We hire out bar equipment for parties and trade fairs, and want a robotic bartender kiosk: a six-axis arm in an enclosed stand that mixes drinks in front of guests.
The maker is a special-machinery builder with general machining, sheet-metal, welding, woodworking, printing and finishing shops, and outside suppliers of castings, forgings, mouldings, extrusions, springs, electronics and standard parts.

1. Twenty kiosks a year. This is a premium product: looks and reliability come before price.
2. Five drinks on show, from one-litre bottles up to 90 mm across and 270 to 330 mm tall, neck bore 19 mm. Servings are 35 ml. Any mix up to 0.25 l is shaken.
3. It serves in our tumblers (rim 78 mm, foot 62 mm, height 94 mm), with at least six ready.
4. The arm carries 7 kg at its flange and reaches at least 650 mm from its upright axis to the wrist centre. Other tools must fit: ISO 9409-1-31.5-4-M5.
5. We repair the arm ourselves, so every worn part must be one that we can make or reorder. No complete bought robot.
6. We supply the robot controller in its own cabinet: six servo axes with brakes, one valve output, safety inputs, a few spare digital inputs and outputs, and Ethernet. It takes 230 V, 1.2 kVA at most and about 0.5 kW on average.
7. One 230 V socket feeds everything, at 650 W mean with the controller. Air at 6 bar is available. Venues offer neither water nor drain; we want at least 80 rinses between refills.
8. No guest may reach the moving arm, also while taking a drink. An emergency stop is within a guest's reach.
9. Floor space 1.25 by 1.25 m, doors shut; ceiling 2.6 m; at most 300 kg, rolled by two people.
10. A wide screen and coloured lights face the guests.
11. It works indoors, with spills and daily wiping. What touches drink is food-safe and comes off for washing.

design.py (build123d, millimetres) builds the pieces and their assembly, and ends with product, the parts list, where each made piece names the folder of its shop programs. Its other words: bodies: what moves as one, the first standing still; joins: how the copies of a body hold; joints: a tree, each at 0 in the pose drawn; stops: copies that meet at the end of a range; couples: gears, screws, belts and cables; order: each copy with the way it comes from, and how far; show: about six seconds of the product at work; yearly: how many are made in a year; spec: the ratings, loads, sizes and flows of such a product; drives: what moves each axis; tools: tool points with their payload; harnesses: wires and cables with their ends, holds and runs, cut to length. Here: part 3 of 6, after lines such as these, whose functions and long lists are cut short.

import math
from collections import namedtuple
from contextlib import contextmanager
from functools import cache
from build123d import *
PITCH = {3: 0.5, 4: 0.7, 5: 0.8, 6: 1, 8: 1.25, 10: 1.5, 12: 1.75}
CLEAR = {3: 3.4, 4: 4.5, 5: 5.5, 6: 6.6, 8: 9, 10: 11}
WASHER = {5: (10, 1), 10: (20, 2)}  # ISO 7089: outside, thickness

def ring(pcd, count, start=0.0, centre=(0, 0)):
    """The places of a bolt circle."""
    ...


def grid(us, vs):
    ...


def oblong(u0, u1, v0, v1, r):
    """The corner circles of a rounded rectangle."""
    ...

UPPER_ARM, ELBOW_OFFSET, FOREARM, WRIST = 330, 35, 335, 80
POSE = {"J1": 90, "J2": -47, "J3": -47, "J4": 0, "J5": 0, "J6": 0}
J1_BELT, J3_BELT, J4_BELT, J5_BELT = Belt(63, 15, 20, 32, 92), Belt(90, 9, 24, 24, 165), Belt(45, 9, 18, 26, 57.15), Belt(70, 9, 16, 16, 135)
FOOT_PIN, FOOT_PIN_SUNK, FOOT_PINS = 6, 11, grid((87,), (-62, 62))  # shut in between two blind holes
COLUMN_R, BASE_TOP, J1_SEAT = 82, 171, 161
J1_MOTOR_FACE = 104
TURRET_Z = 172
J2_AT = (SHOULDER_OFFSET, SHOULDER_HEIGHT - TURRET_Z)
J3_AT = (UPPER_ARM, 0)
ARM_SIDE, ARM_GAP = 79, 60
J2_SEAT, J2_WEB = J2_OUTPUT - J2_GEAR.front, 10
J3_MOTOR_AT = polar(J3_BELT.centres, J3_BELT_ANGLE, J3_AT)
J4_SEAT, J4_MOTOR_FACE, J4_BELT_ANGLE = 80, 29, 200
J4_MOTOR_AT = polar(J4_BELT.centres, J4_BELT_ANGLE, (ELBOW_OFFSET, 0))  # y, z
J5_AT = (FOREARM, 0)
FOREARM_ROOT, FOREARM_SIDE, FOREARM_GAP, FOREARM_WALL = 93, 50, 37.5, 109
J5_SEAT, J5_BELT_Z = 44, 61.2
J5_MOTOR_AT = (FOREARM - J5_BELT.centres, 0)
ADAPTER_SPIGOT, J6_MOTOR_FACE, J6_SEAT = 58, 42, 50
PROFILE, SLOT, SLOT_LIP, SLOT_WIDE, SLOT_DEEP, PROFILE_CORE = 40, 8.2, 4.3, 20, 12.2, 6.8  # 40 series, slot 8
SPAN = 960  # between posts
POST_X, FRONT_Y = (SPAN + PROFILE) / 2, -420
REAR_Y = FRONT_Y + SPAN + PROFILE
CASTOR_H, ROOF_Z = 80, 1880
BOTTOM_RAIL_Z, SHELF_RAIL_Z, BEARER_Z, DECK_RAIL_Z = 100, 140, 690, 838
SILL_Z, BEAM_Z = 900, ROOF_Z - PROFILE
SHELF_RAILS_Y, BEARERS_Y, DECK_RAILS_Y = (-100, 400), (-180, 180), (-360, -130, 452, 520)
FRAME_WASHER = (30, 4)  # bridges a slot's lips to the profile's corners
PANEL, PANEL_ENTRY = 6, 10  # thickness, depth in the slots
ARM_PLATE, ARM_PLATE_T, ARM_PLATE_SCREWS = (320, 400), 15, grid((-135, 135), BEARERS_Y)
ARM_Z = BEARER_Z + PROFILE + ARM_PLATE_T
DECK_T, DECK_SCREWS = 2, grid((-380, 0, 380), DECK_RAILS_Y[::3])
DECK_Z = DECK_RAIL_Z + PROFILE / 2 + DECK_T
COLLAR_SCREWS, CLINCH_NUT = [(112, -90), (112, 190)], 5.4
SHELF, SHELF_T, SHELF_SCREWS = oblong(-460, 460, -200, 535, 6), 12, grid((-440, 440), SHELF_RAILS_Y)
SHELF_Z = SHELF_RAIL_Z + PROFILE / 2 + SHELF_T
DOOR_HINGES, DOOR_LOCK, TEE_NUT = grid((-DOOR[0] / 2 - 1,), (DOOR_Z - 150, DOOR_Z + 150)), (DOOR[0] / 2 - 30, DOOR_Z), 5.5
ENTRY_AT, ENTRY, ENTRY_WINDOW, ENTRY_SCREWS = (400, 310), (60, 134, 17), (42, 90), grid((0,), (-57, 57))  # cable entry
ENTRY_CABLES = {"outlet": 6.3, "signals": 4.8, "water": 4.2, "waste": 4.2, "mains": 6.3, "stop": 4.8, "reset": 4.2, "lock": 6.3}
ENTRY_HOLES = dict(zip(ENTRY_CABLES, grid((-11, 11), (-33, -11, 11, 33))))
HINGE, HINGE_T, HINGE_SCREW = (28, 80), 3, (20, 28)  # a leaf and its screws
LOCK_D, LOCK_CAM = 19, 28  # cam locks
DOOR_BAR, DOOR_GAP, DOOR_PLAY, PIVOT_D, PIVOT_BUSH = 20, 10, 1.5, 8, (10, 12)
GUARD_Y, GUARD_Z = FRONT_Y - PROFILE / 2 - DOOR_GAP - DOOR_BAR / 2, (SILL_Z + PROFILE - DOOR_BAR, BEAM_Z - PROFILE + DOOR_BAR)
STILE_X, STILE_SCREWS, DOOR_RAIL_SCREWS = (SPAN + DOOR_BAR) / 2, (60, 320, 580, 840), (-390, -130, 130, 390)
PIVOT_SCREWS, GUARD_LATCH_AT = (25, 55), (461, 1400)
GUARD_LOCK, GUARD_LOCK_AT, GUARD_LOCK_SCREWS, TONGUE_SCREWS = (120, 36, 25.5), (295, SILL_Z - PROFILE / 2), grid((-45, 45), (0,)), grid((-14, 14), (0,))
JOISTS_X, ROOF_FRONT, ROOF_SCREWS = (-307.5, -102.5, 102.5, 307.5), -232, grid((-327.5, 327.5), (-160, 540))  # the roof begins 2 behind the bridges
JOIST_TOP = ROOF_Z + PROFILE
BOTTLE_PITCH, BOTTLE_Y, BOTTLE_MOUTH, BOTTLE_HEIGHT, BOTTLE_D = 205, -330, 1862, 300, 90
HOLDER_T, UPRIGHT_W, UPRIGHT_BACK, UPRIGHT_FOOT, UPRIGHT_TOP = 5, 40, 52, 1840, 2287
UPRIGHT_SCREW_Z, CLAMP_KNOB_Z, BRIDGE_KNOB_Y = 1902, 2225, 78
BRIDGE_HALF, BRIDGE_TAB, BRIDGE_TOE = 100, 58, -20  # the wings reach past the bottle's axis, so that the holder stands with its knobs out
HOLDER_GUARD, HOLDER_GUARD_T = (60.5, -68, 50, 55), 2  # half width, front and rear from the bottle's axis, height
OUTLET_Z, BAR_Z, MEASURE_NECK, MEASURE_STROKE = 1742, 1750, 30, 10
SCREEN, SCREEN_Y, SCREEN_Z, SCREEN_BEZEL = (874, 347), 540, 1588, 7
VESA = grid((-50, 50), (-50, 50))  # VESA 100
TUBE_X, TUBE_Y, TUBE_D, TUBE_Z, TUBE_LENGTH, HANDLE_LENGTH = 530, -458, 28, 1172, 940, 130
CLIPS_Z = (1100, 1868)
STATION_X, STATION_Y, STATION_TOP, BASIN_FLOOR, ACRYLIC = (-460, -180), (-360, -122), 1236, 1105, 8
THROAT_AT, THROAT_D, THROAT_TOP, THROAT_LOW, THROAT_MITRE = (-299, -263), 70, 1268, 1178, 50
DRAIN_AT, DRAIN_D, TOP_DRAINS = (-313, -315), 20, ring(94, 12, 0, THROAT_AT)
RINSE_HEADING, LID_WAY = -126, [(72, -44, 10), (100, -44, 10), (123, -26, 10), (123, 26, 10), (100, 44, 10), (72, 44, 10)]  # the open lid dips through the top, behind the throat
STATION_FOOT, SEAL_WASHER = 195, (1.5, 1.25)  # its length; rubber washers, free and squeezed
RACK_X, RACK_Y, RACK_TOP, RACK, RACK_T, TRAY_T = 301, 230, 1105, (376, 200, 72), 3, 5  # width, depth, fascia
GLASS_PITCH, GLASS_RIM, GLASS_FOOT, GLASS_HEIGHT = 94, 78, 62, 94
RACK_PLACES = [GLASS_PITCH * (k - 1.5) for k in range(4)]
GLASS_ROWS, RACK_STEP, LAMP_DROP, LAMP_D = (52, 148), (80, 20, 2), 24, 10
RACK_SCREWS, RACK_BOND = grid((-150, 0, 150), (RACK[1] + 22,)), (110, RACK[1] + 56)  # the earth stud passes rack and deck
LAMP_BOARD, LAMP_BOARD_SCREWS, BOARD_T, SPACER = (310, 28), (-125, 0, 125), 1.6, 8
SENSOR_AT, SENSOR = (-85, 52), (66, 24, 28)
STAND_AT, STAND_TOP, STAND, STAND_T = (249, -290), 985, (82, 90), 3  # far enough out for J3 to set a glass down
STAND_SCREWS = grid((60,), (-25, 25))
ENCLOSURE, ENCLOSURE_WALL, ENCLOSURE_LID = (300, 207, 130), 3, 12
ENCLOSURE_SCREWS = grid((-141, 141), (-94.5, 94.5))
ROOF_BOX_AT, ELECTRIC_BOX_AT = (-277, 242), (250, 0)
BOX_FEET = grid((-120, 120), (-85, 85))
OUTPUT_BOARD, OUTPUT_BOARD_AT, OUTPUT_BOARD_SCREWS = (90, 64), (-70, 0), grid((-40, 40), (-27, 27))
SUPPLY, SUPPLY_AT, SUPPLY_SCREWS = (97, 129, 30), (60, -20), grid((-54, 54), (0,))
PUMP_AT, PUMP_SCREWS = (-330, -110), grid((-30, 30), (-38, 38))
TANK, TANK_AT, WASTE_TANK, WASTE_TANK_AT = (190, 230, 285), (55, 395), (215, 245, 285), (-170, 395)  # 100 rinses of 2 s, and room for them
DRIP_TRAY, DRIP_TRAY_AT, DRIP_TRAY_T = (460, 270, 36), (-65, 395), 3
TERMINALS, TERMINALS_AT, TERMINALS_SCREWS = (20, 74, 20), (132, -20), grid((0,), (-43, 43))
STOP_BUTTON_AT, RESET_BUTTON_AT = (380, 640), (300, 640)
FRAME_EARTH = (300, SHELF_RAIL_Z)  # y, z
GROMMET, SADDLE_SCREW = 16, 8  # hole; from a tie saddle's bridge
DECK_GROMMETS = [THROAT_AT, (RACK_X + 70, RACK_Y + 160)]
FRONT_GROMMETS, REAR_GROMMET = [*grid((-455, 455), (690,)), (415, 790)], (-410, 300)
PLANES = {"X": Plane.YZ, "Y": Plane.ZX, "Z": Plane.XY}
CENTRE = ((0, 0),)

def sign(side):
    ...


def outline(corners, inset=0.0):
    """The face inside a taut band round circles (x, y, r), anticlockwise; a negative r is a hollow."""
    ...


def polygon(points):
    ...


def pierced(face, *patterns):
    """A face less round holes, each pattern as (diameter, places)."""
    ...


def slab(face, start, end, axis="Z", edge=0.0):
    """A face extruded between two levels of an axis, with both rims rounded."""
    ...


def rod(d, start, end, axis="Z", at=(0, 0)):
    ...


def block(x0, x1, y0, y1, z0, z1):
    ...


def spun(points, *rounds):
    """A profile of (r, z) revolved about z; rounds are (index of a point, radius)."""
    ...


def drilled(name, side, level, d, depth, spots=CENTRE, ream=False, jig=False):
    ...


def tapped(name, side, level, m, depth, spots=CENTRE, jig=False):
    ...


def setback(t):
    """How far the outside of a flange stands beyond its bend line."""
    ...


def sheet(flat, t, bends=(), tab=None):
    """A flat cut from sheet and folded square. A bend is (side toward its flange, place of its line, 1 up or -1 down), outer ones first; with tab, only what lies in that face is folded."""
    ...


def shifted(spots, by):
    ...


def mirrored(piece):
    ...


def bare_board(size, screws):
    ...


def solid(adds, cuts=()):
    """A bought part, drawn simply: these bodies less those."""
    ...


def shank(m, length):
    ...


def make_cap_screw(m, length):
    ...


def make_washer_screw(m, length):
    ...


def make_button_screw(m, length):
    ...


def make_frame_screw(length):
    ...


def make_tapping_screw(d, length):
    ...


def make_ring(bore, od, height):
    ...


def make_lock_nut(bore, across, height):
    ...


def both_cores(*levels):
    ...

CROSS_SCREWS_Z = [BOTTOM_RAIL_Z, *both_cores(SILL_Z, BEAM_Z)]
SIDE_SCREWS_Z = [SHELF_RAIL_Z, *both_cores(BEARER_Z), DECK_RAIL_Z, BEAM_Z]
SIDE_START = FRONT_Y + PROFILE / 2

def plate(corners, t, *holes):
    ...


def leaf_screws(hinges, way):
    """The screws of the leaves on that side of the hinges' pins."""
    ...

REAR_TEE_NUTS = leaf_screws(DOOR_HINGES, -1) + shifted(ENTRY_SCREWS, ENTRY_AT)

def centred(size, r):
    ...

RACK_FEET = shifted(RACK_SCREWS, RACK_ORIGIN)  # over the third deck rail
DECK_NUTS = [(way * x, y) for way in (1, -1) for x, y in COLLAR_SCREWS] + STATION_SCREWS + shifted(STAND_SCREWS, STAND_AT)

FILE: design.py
def make_shelf():
    with BuildPart() as shelf:
        sheet(outline(SHELF), SHELF_T)
        drilled("rail screws", "+Z", SHELF_T, CLEAR[5], SHELF_T + 0.5, SHELF_SCREWS, jig=True)
        drilled("pilot holes", "+Z", SHELF_T, 3, SHELF_T + 0.5, shifted(PUMP_SCREWS, PUMP_AT) + shifted(BOX_FEET, ELECTRIC_BOX_AT), jig=True)
    return shelf.part


ROOF_BOX_SCREWS = grid((-110, 110), (-100,))


def make_roof_panel():
    edge = POST_X + PROFILE / 2
    with BuildPart() as roof:
        sheet(pierced(outline(oblong(-edge, edge, ROOF_FRONT, REAR_Y + PANEL / 2 + 1, 4)), (34, JOIST_SCREWS[1::2]), (44, grid((-POST_X, POST_X), (REAR_Y,)))), PANEL)  # covers the roof strips; cut out round the rear screws
        drilled("joist screws", "+Z", PANEL, CLEAR[5], PANEL + 0.5, ROOF_SCREWS, jig=True)
        drilled("tee nut holes", "+Z", PANEL, TEE_NUT, PANEL + 0.5, shifted(ROOF_BOX_SCREWS, ROOF_BOX_AT), jig=True)
    return roof.part


# ================================================================ bottle holders
@cache
def make_bridge():
    """Lies across two joists; its flange hangs behind the bottle. y is measured from the bottle's axis."""
    t = HOLDER_T
    line = UPRIGHT_BACK + setback(t)
    screws = line + setback(t) - (JOIST_TOP + t - UPRIGHT_SCREW_Z)
    with BuildSketch() as flat:
        add(outline(oblong(-BRIDGE_HALF, BRIDGE_HALF, BRIDGE_TOE, BRIDGE_KNOB_Y + 18, 4)))
        add(outline(oblong(-BRIDGE_TAB - 8, BRIDGE_TAB + 8, BRIDGE_TOE - 10, line + 8, 3)), mode=Mode.SUBTRACT)
        add(outline(oblong(-BRIDGE_TAB, BRIDGE_TAB, screws - UPRIGHT_SCREW_Z + UPRIGHT_FOOT + t, BRIDGE_KNOB_Y, 3)))  # down to the holder guard
        with Locations((-86, BRIDGE_KNOB_Y), (86, BRIDGE_KNOB_Y)):
            SlotCenterToCenter(9, CLEAR[5], mode=Mode.SUBTRACT)
    with BuildPart() as bridge:
        sheet(flat.face(), t, [("-Y", line, -1)], outline(centred((2 * BRIDGE_TAB + 4, 300), 1)))
        tapped("upright screws", "-Y", UPRIGHT_BACK, 5, t + 2, grid((UPRIGHT_SCREW_Z - JOIST_TOP,), (-11, 11)), jig=True)
    return bridge.part


@cache
def make_upright():
    t, half = HOLDER_T, UPRIGHT_W / 2
    line = UPRIGHT_BACK - setback(t)
    floor = line - setback(t) - UPRIGHT_FOOT  # where z = 0 would lie in the flat
    with BuildSketch() as flat:
        add(outline([(0, 0, half), (0, floor + UPRIGHT_TOP - half, half)]))
        Circle(MEASURE_NECK / 2 + 0.2, mode=Mode.SUBTRACT)
        with Locations((0, floor + CLAMP_KNOB_Z)):
            SlotCenterToCenter(80, CLEAR[5], rotation=90, mode=Mode.SUBTRACT)
    with BuildPart() as upright:
        sheet(pierced(flat.face(), (CLEAR[5], grid((-11, 11), (floor + UPRIGHT_SCREW_Z,)))), t, [("+Y", line, 1)])
    return upright.part


@cache
def make_holder_guard():
    """Shuts the gap between two joists under the bottle. It lies on the upright's foot; y is measured from the bottle's axis."""
    t, (half, front, rear, high) = HOLDER_GUARD_T, HOLDER_GUARD
    line, notch = half - setback(t), UPRIGHT_W / 2 + 1
    edge = line + high - setback(t)
    flat = outline(oblong(-edge, edge, front, rear, 3)) - outline(oblong(-notch, notch, UPRIGHT_BACK - 2 * HOLDER_T - 1, rear + 10, 2))
    with BuildPart() as guard:
        sheet(pierced(flat, (MEASURE_NECK + 0.4, CENTRE)), t, [("+X", line, 1), ("-X", -line, 1)])
    return guard.part


CLAMP_Z = BOTTLE_MOUTH + BOTTLE_HEIGHT + 2.6


@cache
def make_bottle_clamp():
    t, half = HOLDER_T, UPRIGHT_W / 2 - 3
    line = UPRIGHT_BACK - t - setback(t)
    with BuildPart() as clamp:
        sheet(outline([(0, 0, half), (0, line + 75, half)]), t, [("+Y", line, 1)])
        tapped("knob thread", "+Y", UPRIGHT_BACK - t, 5, t + 2, [(CLAMP_KNOB_Z - CLAMP_Z, 0)], jig=True)
    return clamp.part


# ================================================================ stations
BASIN = [(x, y) for x, y in zip((STATION_X[0] + ACRYLIC, STATION_X[1] - ACRYLIC), (STATION_Y[0] + ACRYLIC, STATION_Y[1] - ACRYLIC))]


def pane(low, high, *holes, window=None):
    flat = polygon([low, (high[0], low[1]), high, (low[0], high[1])])
    flat = flat - window if window else flat
    with BuildPart() as glass:
        sheet(pierced(flat, *holes) if holes else flat, ACRYLIC)
    return glass.part


@cache
def make_station_side():
    return pane((STATION_Y[0], DECK_Z + ACRYLIC), (STATION_Y[1], STATION_TOP))


@cache
def make_station_wall():
    return pane((BASIN[0][0], BASIN_FLOOR), (BASIN[1][0], STATION_TOP))


def make_station_floor():
    return pane(*BASIN, (10.4, [THROAT_AT]), (20, [DRAIN_AT]))


def make_station_top():
    return pane(*BASIN, (THROAT_D + 0.1, [THROAT_AT]), (12, TOP_DRAINS), window=outline(LID_WAY).rotate(Axis.Z, RINSE_HEADING + 180).translate(THROAT_AT))


@cache
def make_station_foot():
    return plate(oblong(-12, 30, -STATION_FOOT / 2, STATION_FOOT / 2, 3), ACRYLIC, (6, grid((20,), (30 - STATION_FOOT / 2, STATION_FOOT / 2 - 30))))


def make_rinse_throat():
    with BuildPart() as throat:
        with BuildSketch(Plane.XY.offset(THROAT_TOP - THROAT_LOW)):
            Circle(THROAT_D / 2)
            Circle(THROAT_D / 2 - 3, mode=Mode.SUBTRACT)
        extrude(amount=-200)
        split(bisect_by=Plane.XY.rotated((-THROAT_MITRE, 0, 0)))
    return throat.part


def make_glass_rack():
    """Its top's underside is z = 0, the front of its fascia y = 0."""
    (wide, deep, fascia), t = RACK, RACK_T
    front, back = setback(t), deep - setback(t)
    foot, brow = back + RACK_TOP - DECK_Z - 2 * setback(t), 2 * setback(t)
    flat = pierced(outline(oblong(-wide / 2, wide / 2, brow - fascia, foot + 66, 3)), (LAMP_D, grid(RACK_PLACES, (brow - LAMP_DROP,))), (8, [(SENSOR_AT[0], brow - SENSOR_AT[1])]),
                   *[(CLEAR[m], shifted(spots, (0, foot - setback(t) - deep + t))) for m, spots in ((5, RACK_SCREWS), (4, [RACK_BOND]))])
    with BuildPart() as rack:
        sheet(flat, t, [("+Y", foot, 1), ("-Y", front, -1), ("+Y", back, -1)])
        tapped("board and sensor screws", "-Y", 0, 3, t + 1.5, grid((t - LAMP_DROP,), LAMP_BOARD_SCREWS) + grid((t - SENSOR_AT[1],), (SENSOR_AT[0] - 26, SENSOR_AT[0] + 26)), jig=True)
    return rack.part


@cache
def make_rack_tray():
    return plate(oblong(-RACK[0] / 2, RACK[0] / 2, 0, 2 * GLASS_ROWS[0], 4), TRAY_T, (GLASS_FOOT + 4, grid(RACK_PLACES, GLASS_ROWS[:1])))


def make_rack_step():
    wide, high, wall = RACK_STEP
    with BuildPart() as step:
        with BuildSketch(Plane.YZ):
            RectangleRounded(wide, high, wall + 1)
            RectangleRounded(wide - 2 * wall, high - 2 * wall, 1, mode=Mode.SUBTRACT)
        extrude(amount=RACK[0] / 2, both=True)
    return step.part


def make_serving_stand():
    (wide, deep), t = STAND, STAND_T
    edge = wide / 2 - setback(t)
    foot = edge + STAND_TOP - DECK_Z - 2 * setback(t)
    flat = pierced(outline(oblong(-wide / 2, foot + 32, -deep / 2, deep / 2, 4)), (CLEAR[5], [(foot - setback(t) + x - wide / 2 + t, y) for x, y in STAND_SCREWS]))
    with BuildPart() as stand:
        sheet(flat, t, [("+X", foot, 1), ("+X", edge, -1)])
    return stand.part


def make_lamp_board():
    return bare_board(LAMP_BOARD, grid(LAMP_BOARD_SCREWS, (0,)))


def make_output_board():
    return bare_board(OUTPUT_BOARD, OUTPUT_BOARD_SCREWS)


# ================================================================ the kiosk's bought units
def make_slot_nut(m):
    """z = 0 is the profile's face; the slot runs along x."""
    side = [(3.9, -2.8), (3.9, -SLOT_LIP), (6.8, -SLOT_LIP), (6.8, -7.5), (3.5, -10.5)]
    return solid([slab(polygon(side + [(-y, z) for y, z in side[::-1]]), -10, 10, "X")], [rod(m, -12, 0)])


def make_tee_nut():
    # it holds by four prongs
    return solid([rod(15, 0, 1), rod(TEE_NUT, 1 - PANEL, 0)], [rod(4, 1 - PANEL, 1)])


def make_clinch_nut():
    # its shoulder lies under the sheet, on z = 0; it holds by a knurl and an undercut that the sheet flows into
    return solid([rod(CLINCH_NUT, -9.8, 1.4), rod(8, -2.4, 0)], [rod(4, -6, 1.4)])


def make_castor():
    # it stands on its foot; wheel and swivel are drawn as one with it
    body = spun([(0, 15), (4, 15), (4, 0), (30, 0), (33, -18), (33, -50), (10, -50), (10, -66), (24, -68), (24, -CASTOR_H), (0, -CASTOR_H)])
    return solid([body, block(-16, 16, 0, 58, -52, -16), rod(50, -12, 12, "X", (50, -50))])


def make_star_knob(stud):
    grip = spun([*shank(5, stud), (7, 0), (7, 12), (16, 16), (16, 28), (0, 28)], (7, 6))
    return solid([grip], [rod(10, 10, 30, at=at) for at in ring(37, 6)])


def make_grommet(t, bore):
    # in a panel between z = 0 and -t; its inner lip is as wide as the outer
    r = GROMMET / 2
    return solid([spun([(bore / 2, 2), (r + 3, 2), (r + 3, 0), (r, 0), (r, -t), (r + 0.8, -t), (r, -t - 2), (bore / 2, -t - 2)])])


def make_measure():
    """Chamber, threaded neck and cork of a push-up spirit measure; z is the height above the floor."""
    low, top, neck = UPRIGHT_FOOT - 41, UPRIGHT_FOOT, MEASURE_NECK / 2
    return solid([spun([(5.05, BAR_Z + 17), (11, BAR_Z + 17), (17, low - 14), (17, low), (25, low), (25, top), (neck, top), (neck, BOTTLE_MOUTH), (9.5, BOTTLE_MOUTH), (9.5, BOTTLE_MOUTH + 22),
                        (3, BOTTLE_MOUTH + 22), (3, top - 4), (18, top - 4), (18, low + 3), (5.05, low + 3)])])


def make_measure_plunger():
    seat, end = UPRIGHT_FOOT - 38, UPRIGHT_FOOT - 4 - MEASURE_STROKE
    arms = [slab(outline([(-x, -y, 4), (x, y, 4)]), BAR_Z, BAR_Z + 6) for x, y in ((48, 0), (0, 48))]
    return solid([rod(10, OUTLET_Z, end), rod(18, seat, seat + 3), rod(20, BAR_Z - 2, BAR_Z + 6), *arms], [rod(6, OUTLET_Z, seat - 2), rod(4, -6, 6, "X", (0, seat - 5))])


BOTTLE_SHAPE = [(15, 0), (15, 62), (BOTTLE_D / 2, 125), (BOTTLE_D / 2, BOTTLE_HEIGHT)]  # from the mouth
GIN_SHAPE = [(15, 0), (15, 70), (BOTTLE_D / 2, 90), (BOTTLE_D / 2, BOTTLE_HEIGHT)]


def bottle_room(shape, bend, level, play=0.0):
    (_, _), (_, neck), (r, shoulder), _ = shape
    return spun([(0, 23 * bool(play)), (9.5 - play, 23 * bool(play)), (9.5 - play, neck + 2 + play), (r - 3.5 - play, shoulder + 3 + play), (r - 3.5 - play, level), (0, level)], (2, bend), (3, bend))


def make_bottle(shape, bend):
    return solid([spun([(0, 0), *shape, (0, BOTTLE_HEIGHT)], (2, bend), (3, bend), (4, 12))], [bottle_room(shape, bend, BOTTLE_HEIGHT - 12)])


def make_drink(shape, bend, level):
    return solid([bottle_room(shape, bend, level, 0.02)])


def make_glass():
    foot, rim = GLASS_FOOT / 2, GLASS_RIM / 2
    return solid([spun([(0, 0), (foot, 0), (rim, GLASS_HEIGHT), (rim - 2.2, GLASS_HEIGHT), (foot - 2, 10), (0, 10)], (1, 3), (4, 5))])


def make_screen():
    """Its front is z = 0, and it looks along +z."""
    (w, h), back = SCREEN, SCREEN_Y - REAR_Y + PANEL / 2
    shell = [slab(outline(centred((w + 2 * SCREEN_BEZEL, h + 2 * SCREEN_BEZEL), 4)), -16, 0), slab(outline(centred((620, 220), 20)), back, -16)]
    return solid(shell, [block(-w / 2, w / 2, -h / 2, h / 2, -3, 0), *[rod(4, back, back + 10, at=at) for at in VESA]])


def make_screen_panel():
    w, h = SCREEN
    return solid([block(1.2 - w / 2, w / 2 - 1.2, 1.2 - h / 2, h / 2 - 1.2, -3, -0.5)])


def make_light_handle():
    r = TUBE_D / 2
    return solid([spun([(0, 0), (r, 0), (r, -HANDLE_LENGTH), (0, -HANDLE_LENGTH)], (2, 4))])


def make_tube_clip():
    """Its foot lies on z = 0 round the screw; the tube runs along y."""
    at = (FRONT_Y - PROFILE / 2 - TUBE_Y, TUBE_X - POST_X)
    return solid([block(-9, at[1], -8, 8, 0, 3), rod(TUBE_D + 5, -8, 8, "Y", at)], [rod(TUBE_D, -8, 8, "Y", at), block(at[1] - 12, at[1] + 12, -8, 8, at[0], 50), rod(CLEAR[5], 0, 3)])


def make_lamp_lens():
    return solid([spun([(0, -6), (LAMP_D / 2 - 0.1, -6), (LAMP_D / 2 - 0.1, 0), (7, 0), (7, 5), (0, 5)], (4, 4))])


def make_glass_sensor():
    """Its swivel head is aimed at the middle of the glass on the serving stand."""
    (w, deep, h), head = SENSOR, 10
    aim = math.degrees(math.atan2(STAND_AT[0] - RACK_X - SENSOR_AT[0] - head, RACK_Y - deep - STAND_AT[1]))
    return solid([slab(outline(centred((w, h), 5)), 0, deep), Pos(head, 0, deep) * Rot(0, aim, 0) * rod(18, -2, 6)], [hole for x in (-26, 26) for hole in (rod(CLEAR[3], 0, deep, at=(x, 0)), rod(6.5, 16, deep, at=(x, 0)))])


def make_rinse_nozzle():
    """It sprays up into the shaker, and a fan along -x at the open lid."""
    return solid([spun([(2, -28), (4, -28), (4, -18), (5, -18), (5, 0), (10, 0), (10, 4), (5, 6), (5, 50), (3, 54), (1, 54), (2, 48)])], [block(-6, 0, -0.4, 0.4, 43, 47)])


def make_deck_drain():
    r = DRAIN_D / 2
    return solid([spun([(3.9, -36), (6, -36), (6, -14), (r, -14), (r, 0), (r + 6, 0), (r + 5, 1), (8, 1), (8, -9), (3.9, -12)])])


def make_waste_bin():
    """Holds back ice and pulp; it stands on a rim, and its spigot dips into the deck's drain."""
    room = outline(centred((183, 69), 8))
    tub = solid([slab(outline(centred((188, 74), 10)), 0, 220)], [slab(room, 6, 220), slab(room, 0, 3.5), block(-20, 20, -40, 40, 0, 3.5)])
    return solid([tub, rod(14, -2, 4)], [rod(11, -2, 6)])


def make_tank(size, dip):
    """A canister whose vented cap carries a tube down to dip, and the stem of a float switch."""
    plan, top = centred(size, 25), size[2]
    can = solid([slab(outline(plan), 0, top - 25, edge=12), rod(60, top - 25, top)], [slab(outline(plan, 2), 2, top - 27, edge=10), rod(2, top - 30, top, at=(-20, 0))])
    return solid([can, rod(11, dip, top), rod(8, dip + 10, top, at=(20, 0)), rod(18, dip + 14, dip + 32, at=(20, 0))], [rod(7.8, dip, top)])


def make_drip_tray():
    plan = centred(DRIP_TRAY, 15)
    return solid([slab(outline(plan), 0, DRIP_TRAY[2])], [slab(outline(plan, DRIP_TRAY_T), DRIP_TRAY_T, DRIP_TRAY[2])])


def make_rinse_pump():
    return solid([slab(outline(centred((80, 92), 6)), 0, 4), rod(56, -30, 70, "X", (0, 31)), block(-70, -30, -30, 30, 2, 64)], [rod(5, 0, 4, at=at) for at in PUMP_SCREWS])


def enclosure(adds, cuts):
    """Its back lies on z = 0."""
    (w, h, deep), t = ENCLOSURE, ENCLOSURE_WALL
    room = slab(pierced(outline(centred((w - 2 * t, h - 2 * t), 5)), (16, ENCLOSURE_SCREWS)), t, deep)
    shell = solid([slab(outline(centred((w, h), 6)), 0, deep)], [room, *[rod(4, deep - 12, deep, at=at) for at in ENCLOSURE_SCREWS]])
    return solid([shell, *adds], cuts)


INLET_AT, INLET, OUTLET_AT, OUTLET, BOX_OUTLET_Z, BOSS_TOP = (70, 70), (48, 28), (8, 85), (32, 25), 60, 10
COMPUTER, COMPUTER_SCREWS = (120, 115, 40), grid((-70,), (-64, 64))
CASE_SCREWS = shifted(SUPPLY_SCREWS, SUPPLY_AT) + shifted(TERMINALS_SCREWS, TERMINALS_AT)


def make_electrical_box():
    (w, h, _), threads = ENCLOSURE, shifted(OUTPUT_BOARD_SCREWS, OUTPUT_BOARD_AT) + CASE_SCREWS
    mains = [block(x - wide / 2, x + wide / 2, h / 2 - 5, h / 2, z - high / 2, z + high / 2) for (x, z), (wide, high) in ((INLET_AT, INLET), (OUTLET_AT, OUTLET))]
    outlets = [rod(GROMMET, -w / 2, w / 2, "X", (0, BOX_OUTLET_Z)), rod(GROMMET, h / 2 - 5, h / 2, "Y", (BOX_OUTLET_Z, -60))]
    return enclosure([rod(7, 1, BOSS_TOP, at=at) for at in threads], [*mains, *outlets, *[rod(3, 2, BOSS_TOP, at=at) for at in threads], *[rod(5, 0, 4, at=at) for at in BOX_FEET]])


def make_roof_box():
    h = ENCLOSURE[1]
    feet = [rod(5, -h / 2, 4 - h / 2, "Y", (-y, x)) for x, y in ROOF_BOX_SCREWS]
    return enclosure([rod(7, 1, BOSS_TOP, at=at) for at in COMPUTER_SCREWS], [*feet, slab(outline(oblong(70, 130, -60, 20, 14)), 0, 4), *[rod(3, 2, BOSS_TOP, at=at) for at in COMPUTER_SCREWS]])


def make_enclosure_lid():
    w, h, _ = ENCLOSURE
    holes = [hole for at in ENCLOSURE_SCREWS for hole in (rod(CLEAR[4], 0, ENCLOSURE_LID, at=at), rod(8, 7, ENCLOSURE_LID, at=at))]
    return solid([slab(outline(centred((w, h), 6)), 0, ENCLOSURE_LID)], [slab(outline(centred((w - 32, h - 32), 5)), 0, 8), slab(outline(centred((w - 30, h - 30), 5)), ENCLOSURE_LID - 1, ENCLOSURE_LID), *holes])


def make_eared_case(size, at, screws):
    """A power supply, terminal block or computer with two screw ears."""
    case = slab(outline(centred(size, 2)).translate(at), 0, size[2])
    return solid([case, slab(outline([(*spot, 5) for spot in screws]), 0, 2)], [rod(CLEAR[3], 0, 2, at=spot) for spot in screws])


def snap_in(size):
    """The flange, body and barbs of a socket for a cut-out of that size."""
    w, h, t = size[0] / 2, size[1] / 2, ENCLOSURE_WALL
    barbs = slab(polygon([(-h - 0.5, -t), (h + 0.5, -t), (h - 0.2, -t - 5), (0.2 - h, -t - 5)]), -6, 6, "X")
    return [block(-w - 2, w + 2, -h - 2, h + 2, 0, 2), block(0.1 - w, w - 0.1, 0.1 - h, h - 0.1, -22, 0), barbs]


def make_mains_outlet():
    return solid(snap_in(OUTLET), [block(x - 1.2, x + 1.2, y - 2.2, y + 2.2, -15, 2) for x, y in ((-7, -2), (0, 2), (7, -2))])


def make_mains_inlet():
    return solid([*snap_in(INLET), block(10, 21, -9, 9, 2, 5)], [block(-21, 3, -8, 8, -15, 2).cut(*[block(x - 1, x + 1, y - 2, y + 2, -15, 0) for x, y in ((-16, -2), (-9, 2), (-2, -2))])])


def make_stop_button():
    return solid([spun([(0, -50), (10.5, -50), (10.5, -18), (11, -18), (11, 0), (15, 0), (15, 8), (9, 8), (9, 16), (20, 16), (20, 28), (0, 28)], (10, 7))])


def make_reset_button():
    return solid([spun([(0, -50), (10.5, -50), (10.5, -18), (11, -18), (11, 0), (14.5, 0), (14.5, 9), (11, 9), (11, 11), (0, 11)], (6, 2))])


def make_cable_entry():
    holes = [rod(ENTRY_CABLES[name], 0, -ENTRY[2], at=at) for name, at in ENTRY_HOLES.items()]
    return solid([slab(outline(centred(ENTRY, 6)), 0, -ENTRY[2])], holes + [hole for at in ENTRY_SCREWS for hole in (rod(CLEAR[4], 0, -ENTRY[2], at=at), rod(9, -HINGE_T, -ENTRY[2], at=at))])


def make_hinge_leaf(way, step):
    """The pin runs along y, 4 above z = 0. The fixed leaf (way -1) has the pin, and reaches down by step."""
    (wide, long), pin = HINGE, (4, 0)
    half, middle = long / 2, long / 4
    spans, others = [(-middle, middle)], [(-half, -middle - 0.2), (middle + 0.2, half)]
    leaf = solid([slab(outline(oblong(*sorted((way, way * wide)), -half, half, 1)), -step, HINGE_T)],
                 [rod(8.6, *span, "Y", pin) for span in (others if way > 0 else spans)] + [rod(CLEAR[4], -step, HINGE_T, at=at) for at in leaf_screws(CENTRE, way)])
    if way > 0:
        return solid([leaf, rod(8, *spans[0], "Y", pin)], [rod(4.1, -half, half, "Y", pin)])
    return solid([leaf, rod(4, -half, half, "Y", pin), *[rod(8, *span, "Y", pin) for span in others]])


def make_lock_barrel(grip):
    r = LOCK_D / 2
    return solid([spun([(6.05, 0.2 - grip), (r, 0.2 - grip), (r, 0), (r + 2, 0), (r + 1, 3), (6.05, 3)])])


def make_lock_plug(grip):
    """The cam seats on its square, grip behind the door's outside."""
    return solid([rod(12, -grip, 3.1), rod(15, 3.1, 4), block(-3, 3, -3, 3, -grip - 2.8, -grip)], [block(-0.8, 0.8, -4, 4, -2, 4), rod(4, -grip - 3, 7 - grip)])


def make_lock_cam():
    return solid([slab(outline([(0, 0, 8), (LOCK_CAM - 6, 0, 6)]), -3, 0)], [block(-3.05, 3.05, -3.05, 3.05, -3, 0)])


PIVOT_RISE = GUARD_Z[0] - 1 - (SILL_Z - PROFILE / 2)  # from the screws to the face under the bush


def make_door_pivot(way):
    """Its pin stands on z = 0 and points up (1) or down (-1); the lug stops the door at 90 degrees."""
    wall, pane_face, rise = DOOR_GAP + DOOR_BAR / 2, -DOOR_BAR / 2 - PANEL, PIVOT_RISE - DOOR_PLAY * (way < 0)
    arm = outline([(pane_face - 2, -36, 6), (62, 12, 4), (20, 12, 4), (0, 0, 9)])
    pivot = solid([slab(arm, -7, 0), block(13, 67, wall - 6, wall, -rise - 10, 0), block(pane_face - 6, pane_face, -39, -28, 0, 16), spun([(0, 0), (3.98, 0), (3.98, 11), (3, 12), (0, 12)])],
                  [rod(CLEAR[5], 0, wall, "Y", (-rise, x)) for x in PIVOT_SCREWS])
    return pivot if way > 0 else mirrored(pivot)


def make_pivot_bush():
    d, length = PIVOT_BUSH
    return solid([rod(d, 0, length), rod(d + 5, -1, 0)], [rod(PIVOT_D + 0.05, -1, length)])


def make_guard_lock():
    deep = GUARD_LOCK[2]
    return solid([slab(outline(centred(GUARD_LOCK, 4)), 0, deep)], [rod(14, 8, deep), *[hole for at in GUARD_LOCK_SCREWS for hole in (rod(CLEAR[5], 0, deep, at=at), rod(10.5, 6, deep, at=at))]])


def make_lock_tongue():
    """Its plate lies behind z = 0; the lock's jaws close behind the ball."""
    return solid([slab(outline(centred((40, 18), 4)), -4, 0), spun([(0, 0), (2.5, 0), (2.5, -11), (4, -13), (4, -16), (2, -18), (0, -18)])], [rod(4, -4, 0, at=at) for at in TONGUE_SCREWS])


def make_tie_mount(screwed):
    """The cable runs along x over its bridge."""
    foot = block(-SADDLE_SCREW - 4, 5, -5, 5, 0, 1.5) if screwed else block(-10, 10, -10, 10, 0, 1.5)
    return solid([foot, block(-4, 4, -4, 4, 0, 5)], [block(-2.5, 2.5, -4, 4, 1.5, 3.5)] + [rod(CLEAR[3], 0, 2, at=(-SADDLE_SCREW, 0))] * screwed)


# ================================================================ places, in the order of assembly
PIECES, PLACES, SHAPES, MOUNTS, BODIES, JOINS, STEPS = {}, {}, {}, {}, {"frame": []}, [], [[]]
YELLOW, BLACK_FRAME, STEEL = "#f4c614 paint", "black paint", "stainless steel"
FLIP = Rot(180, 0, 0)
ALONG_X = Plane.YZ.location  # z of a piece along x, its x along y
ALONG_Y = Plane.ZX.location
FACING = Rot(90, 0, 0)  # z of a piece toward the viewer, its y up

def point(place, *at):
    return [round(v, 3) for v in (place * Pos(*(at or (0, 0, 0)))).position]


def direction(place, *way):
    return [round(v, 5) for v in (place * Pos(*way)).position - place.position]


def put(name, places, body="frame", way=(0, 0, 1), travel=80, join=None, together=False, **words):
    """Adds copies of a piece, and their step; way is the side they come from, in the piece's own axes."""
    names, last = [], None
    for place in places if isinstance(places, list) else [places]:
        PLACES.setdefault(name, []).append(place)
        names.append(f"{name}-{len(PLACES[name])}")
        BODIES.setdefault(body, []).append(names[-1])
        side = direction(place, *way)
        if not together and side != last:
            STEPS[-1].append({"put": [], **(words or {"from": side, "travel": travel})})
        STEPS[-1][-1]["put"].append(names[-1])
        last = side
        if join:
            JOINS.append([names[-1], *join])
    return names


def made(name, material, finish, places, body="frame", **how):
    PIECES[name] = {"folder": name.lower().replace(" ", "_"), "material": material, "finish": finish}
    return put(name, places, body, **how)


def unit(what, material, finish, grams, **more):
    return {"bought": what, "material": material, "finish": finish, "grams": round(grams, 1), **more}


def bought(name, entry, shape, places, body="frame", **how):
    PIECES[name], SHAPES[name] = entry, shape if isinstance(shape, tuple) else (shape,)
    return put(name, places, body, **how)


def shape_of(name):
    make, *sizes = SHAPES[name]
    return make(*sizes)


def copies(name, piece):
    return [place * piece for place in PLACES[name]]


def thread(d, start, end, male=False, pitch=None):
    return {"male": male, "d": d, "pitch": pitch or PITCH[d], "from": list(start), "to": list(end)}


def threads(d, spots, start, end):
    return [thread(d, (x, y, start), (x, y, end)) for x, y in spots]


def on(place, side, level, spots=CENTRE):
    """Places on a side of a piece, with z pointing out of it."""
    return [place * PLANES[side[1]].location * Pos(u, v, level) * (FLIP if sign(side) < 0 else Pos()) for u, v in spots]


def screws(name, m, length, places, body="frame", button=False, finish="blackened steel", **how):
    """Those of arm and tool go in with medium thread lock."""
    entry = {"bought": f"{'ISO7380' if button else 'ISO4762'} M{m}x{length}", "finish": finish}
    return bought(name, entry, (make_button_screw if button else make_cap_screw, m, length), places, body, travel=length + 5, **how)


def washer_screws(name, m, length, places, **how):
    entry = unit(f"socket head screw M{m} x {length} with captive washer", "steel", "zinc steel", 0.006 * m**2 * (length + 2.7 * m), threads=[thread(m, (0, 0, 0), (0, 0, WASHER[m][1] - length), True)])
    bought(name, entry, (make_washer_screw, m, length), places, travel=length + 5, **how)


def toothed_washer(m, place, **how):
    bought(f"Toothed washer M{m}", unit(f"toothed contact washer M{m}, {3 * m} x {TOOTHED}", "stainless steel", STEEL, 0.06 * m**2), (make_ring, m + 0.3, 3 * m, TOOTHED), place, travel=15, **how)


def tapping_screws(name, length, places, travel=20):
    return bought(name, {"bought": f"TAPPING 4.2x{length}"}, (make_tapping_screw, 4.2, length), places, travel=travel)


def slot_nuts(m, places):
    entry = unit(f"T-slot nut for profile, slot 8, M{m}, slide-in", "steel", "zinc steel", 10, threads=threads(m, CENTRE, -2.8, -10.5))
    return bought(f"Slot nut M{m}", entry, (make_slot_nut, m), places, way=(1, 0, 0), travel=SPAN + 100)


def lock_nut(name, d, pitch, across, height, places, body="frame"):
    entry = unit(f"lock nut M{d} x {pitch}", "brass", "nickel", (0.866 * across**2 - 0.785 * d**2) * height * 0.0085, threads=[thread(d, (0, 0, 0), (0, 0, height), pitch=pitch)])
    return bought(name, entry, (make_lock_nut, d, across, height), places, body)


def tee_nuts(places, panel, body="frame"):
    bought("Tee nut", unit("pronged tee nut M4 x 5", "steel", "zinc steel", 1.7, threads=threads(4, CENTRE, 1, 1 - PANEL)), make_tee_nut, places, body, join=(panel, "press"), travel=130)


def grommets(name, t, places, panel, bore=GROMMET - 4):
    return bought(name, unit(f"rubber grommet, hole {GROMMET}, bore {bore}, panel {t}", "rubber", "black rubber", 2), (make_grommet, t, bore), places, join=(panel, "snap"), travel=30)


def sealing_washer(name, bore, od, place):
    """Lies on a face; gives the place of the flange that squeezes it."""
    free, squeezed = SEAL_WASHER
    bought(name, unit(f"sealing washer {bore} x {od} x {free}, EPDM", "rubber EPDM", "black rubber", od / 30), (make_ring, bore, od, free), place)
    return place * Pos(0, 0, squeezed)


def hinges(name, material, finish, places, step, swing, fixed, moving):
    what = f"{material} hinge {2 * HINGE[0]} x {HINGE[1]}, opening {swing} degrees{f', offset {step}' * bool(step)}"
    for place in places:
        bought(f"{name} hinge", unit(what, material, finish, 15 + 2 * step), (make_hinge_leaf, -1, step), place, fixed)
        bought(f"{name} hinge leaf", unit(what, material, finish, 10), (make_hinge_leaf, 1, 0), place, moving, together=True)


def cam_lock(name, place, grip):
    what, door = f"quarter-turn cam lock {LOCK_D} with key and detent, grip {grip:.0f}", name.lower()
    bought(f"{name} lock", unit(what, "zinc", "black paint", 15 + grip, threads=[thread(LOCK_D, (0, 0, 0), (0, 0, -12), True, 1)]), (make_lock_barrel, grip), place, door)
    bought(f"{name} lock plug", unit(what, "zinc", "black paint", 3 + 0.75 * grip, threads=threads(4, CENTRE, -grip - 2.8, 7 - grip)), (make_lock_plug, grip), place, f"{door} cam", together=True)
    lock_nut("Cam lock nut", LOCK_D, 1, 22, 3, on(place, "-Z", -PANEL), door)


def lock_cam(name, place, grip, path):
    """Screwed on from inside, once the door hangs."""
    body, seat = f"{name.lower()} cam", place * Pos(0, 0, -grip)
    bought("Lock cam", unit(f"straight cam {LOCK_CAM} x 3 for a cam lock, square 6", "steel", "blackened steel", 10), make_lock_cam, seat, body, path=[direction(place, 0, 0, -3.5), *path])
    screws("Lock cam screw", 4, 8, on(seat, "-Z", -3), body, button=True, path=[direction(place, 0, 0, -10), *path])


def tie_mounts(panel, side, level, along, spots, **how):
    """Stuck on a side of a panel, for a cable along that axis; spots by name."""
    plane = PLANES[side[1]].offset(level)
    places = [Plane(plane.from_local_coords(at), PLANES[along].z_dir, plane.z_dir * sign(side)).location for at in spots.values()]
    names = bought("Tie mount", unit("self-adhesive cable tie mount 20 x 20", "PA6", "black plastic", 0.9), (make_tie_mount, False), places, join=(panel, "glue"), travel=20, **how)
    MOUNTS.update(zip(spots, zip(names, places)))


def tie_saddle(name, link, level, at, heading, body):
    """Screwed to a link's far cheek."""
    place = link * Pos(*at, level) * Rot(0, 0, heading) * FLIP
    (copy,) = bought("Tie saddle", unit("screw-on cable tie saddle, M3", "PA6", "white plastic", 0.5), (make_tie_mount, True), place * Pos(SADDLE_SCREW, 0), body)
    screws("Tie saddle screw", 3, 6, place * Pos(0, 0, 1.5), body, button=True)
    MOUNTS[name] = (copy, place * Pos(SADDLE_SCREW, 0))


@contextmanager
def group(name, way=(0, 0, 1), travel=80, **words):
    """What is built aside, and then put in as one."""
    STEPS.append([])
    yield
    steps = STEPS.pop()
    STEPS[-1] += [{"group": name, "steps": steps}, {"put": ["@" + name], **(words or {"from": list(way), "travel": travel})}]


# ---------------------------------------------------------------- frame and cabinet
def bars(name, places, **how):
    return made(name, "aluminium 6063-T6", BLACK_FRAME, places, **how)


def boards(name, places, **how):
    return made(name, "plywood", "black paint", places, **how)


def frame_screws(places, name="Frame screw", length=60):
    """They go in with medium thread lock."""
    od, t = FRAME_WASHER
    entry = unit(f"profile bolt set: button head screw M8 x {length}, 10.9, with hardened washer {od} x {t}", "steel", "blackened steel", 24 + 0.33 * length, threads=[thread(8, (0, 0, 0), (0, 0, t - length), True)])
    return bought(name, entry, (make_frame_screw, length), places, travel=length + 5)


WORLD, HALF = Pos(), PROFILE / 2
MIDDLE_Y = (FRONT_Y + REAR_Y) / 2
(EARTH_POINT,) = on(WORLD, "-X", SPAN / 2, [FRAME_EARTH])  # scraped bare
RING_TERMINAL, TOOTHED, EARTH_NUT = 0.8, 1.2, 3.2  # thicknesses


def earth_nuts(place, **how):
    """One nut holds the stud, the other the ring terminal."""
    for level in (TOOTHED, TOOTHED + EARTH_NUT + RING_TERMINAL):
        bought("Earth nut", {"bought": "ISO4032 M4"}, (make_lock_nut, 4, 7, EARTH_NUT), place * Pos(0, 0, level), travel=15, **how)


def side_frame(name, way):
    x = way * POST_X
    with group(name, (way, 0, 0), 100):
        bars("Post", Pos(x, FRONT_Y, CASTOR_H))
        slot_nuts(5, on(WORLD, "-Y", FRONT_Y - HALF, grid(CLIPS_Z, (x,))))
        rails = [bars(rail, Pos(x, SIDE_START, z) * Rot(-90, 0, turn))[0]
                 for rail, z, turn in (("Shelf side rail", SHELF_RAIL_Z, 0), ("Bearer side rail", BEARER_Z, 90), ("Deck side rail", DECK_RAIL_Z, 0), ("Rail", BEAM_Z, 0))]
        frame_screws(on(WORLD, "-Y", FRONT_Y - HALF, grid(SIDE_SCREWS_Z, (x,))))
        if way > 0:
            slot_nuts(5, EARTH_POINT)
        in_slots = Pos(x - PANEL / 2, MIDDLE_Y, 0) * ALONG_X
        for panel, rail in zip(("Side panel", "Side strip"), rails):  # all panels stand in a bead of silicone
            boards(panel, in_slots, way=(1, 0, 0), travel=SPAN + 40, join=(rail, "glue"))
        made("Side guard", "PC", "clear", in_slots, way=(1, 0, 0), travel=SPAN + 40, join=(rails[2], "glue"))
        boards("Top strip", in_slots, way=(1, 0, 0), travel=SPAN + 40, join=(rails[3], "glue"))  # the edge joist's slot comes down over it
        bars("Post", Pos(x, REAR_Y, CASTOR_H), way=(0, 1, 0))
        frame_screws(on(WORLD, "+Y", REAR_Y + HALF, grid(SIDE_SCREWS_Z, (x,))))
        bought("Levelling castor", unit("levelling castor, wheel 50, stem M8, 150 kg", "aluminium", "black paint", 550, threads=[thread(8, (0, 0, 0), (0, 0, 15), True)]), make_castor,
               [Pos(x, FRONT_Y, CASTOR_H), Pos(x, REAR_Y, CASTOR_H) * Rot(0, 0, 180)], way=(0, 0, -1))


CROSS_RAILS = grid((FRONT_Y, REAR_Y), (BOTTOM_RAIL_Z,)) + grid(SHELF_RAILS_Y, (SHELF_RAIL_Z,)) + grid(DECK_RAILS_Y, (DECK_RAIL_Z,))
CROSS_SCREWS = grid((FRONT_Y, REAR_Y), CROSS_SCREWS_Z) + grid(BEARERS_Y, both_cores(BEARER_Z)) + CROSS_RAILS[2:]
JOIST_SCREWS = grid([x + HALF for x in JOISTS_X], (FRONT_Y, REAR_Y))
FRONT_PANEL, REAR_PANEL = [Pos(0, y + PANEL / 2, 0) * FACING for y in (FRONT_Y, REAR_Y)]
GUARD = Pos(0, GUARD_Y - DOOR_BAR / 2, 0) * FACING
SILL_LOCK = Pos(0, FRONT_Y - HALF, 0) * FACING * Pos(*GUARD_LOCK_AT)
PIVOT_SPOTS = grid((SILL_Z - HALF, BEAM_Z + HALF), [x - STILE_X for x in PIVOT_SCREWS])
ELECTRIC_BOX = Pos(*ELECTRIC_BOX_AT, SHELF_Z)
LID_THREADS = threads(4, ENCLOSURE_SCREWS, ENCLOSURE[2], ENCLOSURE[2] - 12)
ENCLOSURE_LID_UNIT = unit("lid of ABS enclosure 300 x 207", "ABS V0", "light grey plastic", 290)

side_frame("left side", -1)
RAILS = bars("Rail", on(WORLD, "+X", -SPAN / 2, CROSS_RAILS))
bars("Beam", [place * Rot(0, 0, 90) for place in on(WORLD, "+X", -SPAN / 2, grid((FRONT_Y, REAR_Y), (SILL_Z, BEAM_Z)) + grid(BEARERS_Y, (BEARER_Z,)))])
frame_screws(on(WORLD, "-X", -POST_X - HALF, CROSS_SCREWS))
slot_nuts(8, on(WORLD, "+Z", BEARER_Z + PROFILE, ARM_PLATE_SCREWS) + on(WORLD, "+Z", ROOF_Z, JOIST_SCREWS))
slot_nuts(5, on(WORLD, "+Z", SHELF_RAIL_Z + HALF, SHELF_SCREWS) + on(WORLD, "+Z", DECK_RAIL_Z + HALF, DECK_SCREWS + RACK_FEET))
slot_nuts(5, [place * Rot(0, 0, -90) for place in on(WORLD, "-Y", FRONT_Y - HALF, PIVOT_SPOTS)] + on(SILL_LOCK, "+Z", 0, GUARD_LOCK_SCREWS))
with group("arm plate", (1, 0, 0), 700):
    made("Arm plate", "mild steel S235", "black paint", Pos(0, 0, ARM_Z - ARM_PLATE_T))
    bought("Foot pin", {"bought": "ISO2338 6x20"}, (make_ring, 0, FOOT_PIN, 20), on(WORLD, "+Z", ARM_Z - FOOT_PIN_SUNK, [(y, -x) for x, y in FOOT_PINS]), join=("Arm plate-1", "press"))
screws("Arm plate screw", 8, 25, on(WORLD, "+Z", ARM_Z, ARM_PLATE_SCREWS))
boards("Shelf", Pos(0, 0, SHELF_Z - SHELF_T))
screws("Shelf screw", 5, 20, on(WORLD, "+Z", SHELF_Z, SHELF_SCREWS), button=True)
bought("Rinse pump", unit("diaphragm pump for drinking water, 24 V 24 W, 3 l/min", "PP", "black plastic", 620), make_rinse_pump, Pos(*PUMP_AT, SHELF_Z))
tapping_screws("Shelf tapping screw", 13, on(Pos(*PUMP_AT, SHELF_Z), "+Z", 4, PUMP_SCREWS))
bought("Drip tray", unit("drip tray 460 x 270 x 36", "ABS", "grey plastic", 520), make_drip_tray, Pos(*DRIP_TRAY_AT, SHELF_Z), join=("Shelf-1", "glue"))
with group("electrics", (0, 0, 1), 60):
    bought("Electrical box", unit("ABS enclosure 300 x 207 x 130 with cut-outs", "ABS V0", "light grey plastic", 640,
                                  threads=LID_THREADS + threads(3, shifted(OUTPUT_BOARD_SCREWS, OUTPUT_BOARD_AT) + CASE_SCREWS, BOSS_TOP, 2)), make_electrical_box, ELECTRIC_BOX)
    bought("Power supply", unit("enclosed power supply 230 V to 24 V 6.5 A, 150 W", "aluminium", "aluminium", 420), (make_eared_case, SUPPLY, (0, 0), SUPPLY_SCREWS), ELECTRIC_BOX * Pos(*SUPPLY_AT, BOSS_TOP), travel=140)
    bought("Terminal block", unit("push-in distribution block 400 V 24 A: 3 x L, 3 x N, 5 x PE", "PA6 V0", "grey plastic", 45), (make_eared_case, TERMINALS, (0, 0), TERMINALS_SCREWS), ELECTRIC_BOX * Pos(*TERMINALS_AT, BOSS_TOP), travel=140)
    made("Output board", "FR4", "green", ELECTRIC_BOX * Pos(*OUTPUT_BOARD_AT, BOSS_TOP), travel=140)
    screws("Case screw", 3, 8, on(ELECTRIC_BOX, "+Z", BOSS_TOP + 2, CASE_SCREWS) + on(ELECTRIC_BOX, "+Z", BOSS_TOP + BOARD_T, shifted(OUTPUT_BOARD_SCREWS, OUTPUT_BOARD_AT)))
    MAINS_INLET = ELECTRIC_BOX * Pos(INLET_AT[0], ENCLOSURE[1] / 2, INLET_AT[1]) * Rot(-90, 0, 0)
    bought("Mains inlet", unit("IEC C14 inlet with switch and fuse 250 V 8 A, snap-in", "PA6", "black plastic", 30), make_mains_inlet, MAINS_INLET, join=("Electrical box-1", "snap"))
    MAINS_OUTLET = ELECTRIC_BOX * Pos(OUTLET_AT[0], ENCLOSURE[1] / 2, OUTLET_AT[1]) * Rot(-90, 0, 0)
    bought("Controller outlet", unit("IEC F appliance outlet 250 V 10 A, snap-in", "PA6", "black plastic", 18), make_mains_outlet, MAINS_OUTLET, join=("Electrical box-1", "snap"))
    grommets("Box grommet", ENCLOSURE_WALL, on(ELECTRIC_BOX, "-X", -ENCLOSURE[0] / 2, [(0, BOX_OUTLET_Z)]) + on(ELECTRIC_BOX, "+Y", ENCLOSURE[1] / 2, [(BOX_OUTLET_Z, -60)])
             + on(ELECTRIC_BOX, "+X", ENCLOSURE[0] / 2, [(0, BOX_OUTLET_Z)]), "Electrical box-1")
tapping_screws("Shelf tapping screw", 13, on(ELECTRIC_BOX, "+Z", ENCLOSURE_WALL, BOX_FEET), 160)
tie_mounts("Shelf-1", "+Z", SHELF_Z, "Y", {"shelf front": (20, -100), "shelf rear": (190, 188), "beside tray": (-400, 380), "earth": (430, 160)}, path=[[0, 0, 320], [0, -1000, 0]])
tie_mounts("Shelf-1", "+Z", SHELF_Z, "X", {"to pump": (-90, -170), "before tray": (-80, 225)}, path=[[0, 0, 20], [0, -800, 0]])
with group("rear panel", (1, 0, 0), SPAN + 40):
    boards("Rear panel", REAR_PANEL, join=("Rail-3", "glue"))
    tee_nuts(on(REAR_PANEL, "+Z", PANEL, REAR_TEE_NUTS), "Rear panel-1")
for panel_name, panel_place, panel_rail in (("Front panel", FRONT_PANEL, "Rail-2"), ("Back wall", REAR_PANEL, "Beam-3")):
    boards(panel_name, panel_place, way=(1, 0, 0), travel=SPAN + 40, join=(panel_rail, "glue"))
side_frame("right side", 1)
frame_screws(on(WORLD, "+X", POST_X + HALF, CROSS_SCREWS))
grommets("Panel grommet", PANEL, on(FRONT_PANEL, "+Z", PANEL, FRONT_GROMMETS), "Front panel-1")
grommets("Panel grommet", PANEL, on(REAR_PANEL, "-Z", 0, [REAR_GROMMET]), "Rear panel-1")
CABLE_ENTRY = REAR_PANEL * Pos(*ENTRY_AT)
bought("Cable entry", unit("split cable entry frame with eight strain-relief inserts", "PA6", "black plastic", 110), make_cable_entry, CABLE_ENTRY, way=(0, 0, -1))
screws("Panel screw", 4, 10, on(CABLE_ENTRY, "-Z", -HINGE_T, ENTRY_SCREWS), button=True)
STOP_BUTTON = FRONT_PANEL * Pos(*STOP_BUTTON_AT, PANEL)
bought("Emergency stop button", unit("emergency stop button 22 mm, two NC contacts, 24 V 2 A", "PA6", "red plastic", 60, threads=[thread(22, (0, 0, 0), (0, 0, -18), True, 1.5)]), make_stop_button, STOP_BUTTON)
RESET_BUTTON = FRONT_PANEL * Pos(*RESET_BUTTON_AT, PANEL)
bought("Reset button", unit("push button 22 mm, one NO contact, 24 V 2 A", "PA6", "blue plastic", 35, threads=[thread(22, (0, 0, 0), (0, 0, -18), True, 1.5)]), make_reset_button, RESET_BUTTON)
lock_nut("Stop button nut", 22, 1.5, 27, 5, on(STOP_BUTTON, "-Z", -PANEL) + on(RESET_BUTTON, "-Z", -PANEL))
bought("Guard lock", unit("coded safety switch with guard locking 1000 N, 24 V 6 W, two safety outputs", "PA6-GF30", "black plastic", 160), make_guard_lock, SILL_LOCK)
screws("Guard fitting screw", 5, 16, on(SILL_LOCK, "+Z", 6, GUARD_LOCK_SCREWS), button=True)
toothed_washer(5, EARTH_POINT)
washer_screws("Frame earth screw", 5, 12, EARTH_POINT * Pos(0, 0, TOOTHED))
tie_mounts("Front panel-1", "+Y", FRONT_Y + PANEL / 2, "Z", {"front panel": (330, 20), "left inside": (580, -440), "right inside": (580, 440)})
tie_mounts("Side panel-2", "-X", POST_X - PANEL / 2, "Y", {"stop front": (-180, 600), "stop rear": (200, 480)})
tie_mounts("Side panel-2", "-X", POST_X - PANEL / 2, "Z", {"side low": (330, 340), "side high": (330, 590), "bond low": (270, 300), "bond high": (270, 590)})
tie_mounts("Rear panel-1", "-Y", REAR_Y - PANEL / 2, "Z", {"levels": (500, 370)})
for bearer_copy, bearer_y, hose_x in zip(("Beam-5", "Beam-6"), BEARERS_Y, (DRAIN_AT[0] + 20, WASTE_TANK_AT[0] - 20)):
    tie_mounts(bearer_copy, "-Z", BEARER_Z - PROFILE, "Y", {f"under {bearer_copy}": (hose_x, bearer_y)})
tie_mounts("Rear panel-1", "+Y", REAR_Y + PANEL / 2, "Z", {"rear low": (430, REAR_GROMMET[0]), "rear high": (750, REAR_GROMMET[0])})
tie_mounts("Back wall-1", "+Y", REAR_Y + PANEL / 2, "Z", {"wall low": (1060, REAR_GROMMET[0]), "wall high": (1420, REAR_GROMMET[0]), "wall top": (1710, REAR_GROMMET[0]), "video wall": (1730, -215),
                                                          **{f"network {k}": (z, -120) for k, z in enumerate((1730, 1380, 1030), 1)}})
for post_name, post_copy, post_x in (("left post", "Post-1", -POST_X), ("right post", "Post-3", POST_X)):
    tie_mounts(post_copy, "-Y", FRONT_Y - HALF, "Z", {post_name: (800, post_x)})
with group("deck", (0, 0, 1), 1100):
    made("Deck", "stainless steel 304", "black paint", Pos(0, 0, DECK_Z - DECK_T), join=(RAILS[-1], "glue"))  # bedded and edged in silicone against spills
    bought("Clinch nut", unit("blind self-clinching nut M4 for stainless sheet", "stainless steel", STEEL, 1.8, threads=threads(4, CENTRE, 1.4, -6)), make_clinch_nut,
           on(WORLD, "+Z", DECK_Z - DECK_T, DECK_NUTS), way=(0, 0, -1), travel=10, join=("Deck-1", "press"))
screws("Deck screw", 5, 12, on(WORLD, "+Z", DECK_Z, DECK_SCREWS), button=True)
grommets("Hose grommet", DECK_T, on(WORLD, "+Z", DECK_Z, DECK_GROMMETS[:1]), "Deck-1", 8)  # both close tightly on what passes
grommets("Deck grommet", DECK_T, on(WORLD, "+Z", DECK_Z, DECK_GROMMETS[1:]), "Deck-1", 4.3)
DRAIN = sealing_washer("Drain washer", DRAIN_D, DRAIN_D + 12, Pos(*DRAIN_AT, DECK_Z))
bought("Deck drain", unit("stainless drip tray drain M20 with hose tail", "stainless steel", STEEL, 35, threads=[thread(DRAIN_D, (0, 0, 0), (0, 0, -14), True, 1.5)]), make_deck_drain, DRAIN)
lock_nut("Drain nut", DRAIN_D, 1.5, 26, 5, on(WORLD, "-Z", DECK_Z - DECK_T, [DRAIN_AT]))

# ---------------------------------------------------------------- arm
BASE = Pos(0, 0, ARM_Z) * Rot(0, 0, -POSE["J1"])
TURRET = Pos(0, 0, ARM_Z + TURRET_Z) * FACING
ARM = TURRET * Pos(*J2_AT) * Rot(0, 0, 90 - POSE["J2"])
ELBOW = ARM * Pos(*J3_AT) * Rot(0, 0, POSE["J3"] - 90)
FORE = ELBOW * Pos(0, ELBOW_OFFSET)
HAND = FORE * Pos(*J5_AT)
LINKS = {"J1": ("frame", "turret"), "J2": ("turret", "upper arm"), "J3": ("upper arm", "elbow"), "J4": ("elbow", "forearm"), "J5": ("forearm", "wrist"), "J6": ("wrist", "flange")}
CARRIER = {axis: pair[axis == "J2"] for axis, pair in LINKS.items()}  # the link that holds motor and reducer
DRIVEN = {axis: pair[axis != "J2"] for axis, pair in LINKS.items()}
GEAR_AT = {"J1": BASE * Pos(0, 0, J1_SEAT), "J2": ARM * Pos(0, 0, J2_SEAT), "J3": ARM * Pos(*J3_AT, ARM_SIDE) * FLIP, "J4": FORE * Pos(J4_SEAT, 0) * ALONG_X,
           "J5": HAND * Pos(0, 0, J5_SEAT) * FLIP * Rot(0, 0, 22.5), "J6": HAND * Pos(J6_SEAT, 0) * ALONG_X * Rot(0, 0, 22.5)}
OUTPUT_AT = GEAR_AT | {"J2": TURRET * Pos(*J2_AT, J2_SEAT), "J3": ELBOW * Pos(0, 0, ARM_SIDE) * FLIP, "J5": HAND * Pos(0, 0, J5_SEAT) * FLIP}
MOTOR_AT = {"J1": BASE * Pos(-J1_BELT.centres, 0, J1_MOTOR_FACE), "J2": ARM * Pos(0, 0, J2_SEAT - J2_WEB), "J3": ARM * Pos(*J3_MOTOR_AT, ARM_SIDE),
            "J4": ELBOW * Pos(J4_MOTOR_FACE, *J4_MOTOR_AT) * ALONG_X, "J5": FORE * Pos(*J5_MOTOR_AT, FOREARM_SIDE), "J6": HAND * Pos(J6_MOTOR_FACE, 0) * ALONG_X}
SOCKET_TURN = {"J1": 0, "J2": 0, "J3": 180, "J4": 90, "J5": 0, "J6": -90}


def casting(name, finish, place, body):
    return made(name, "aluminium A356", finish, place, body)
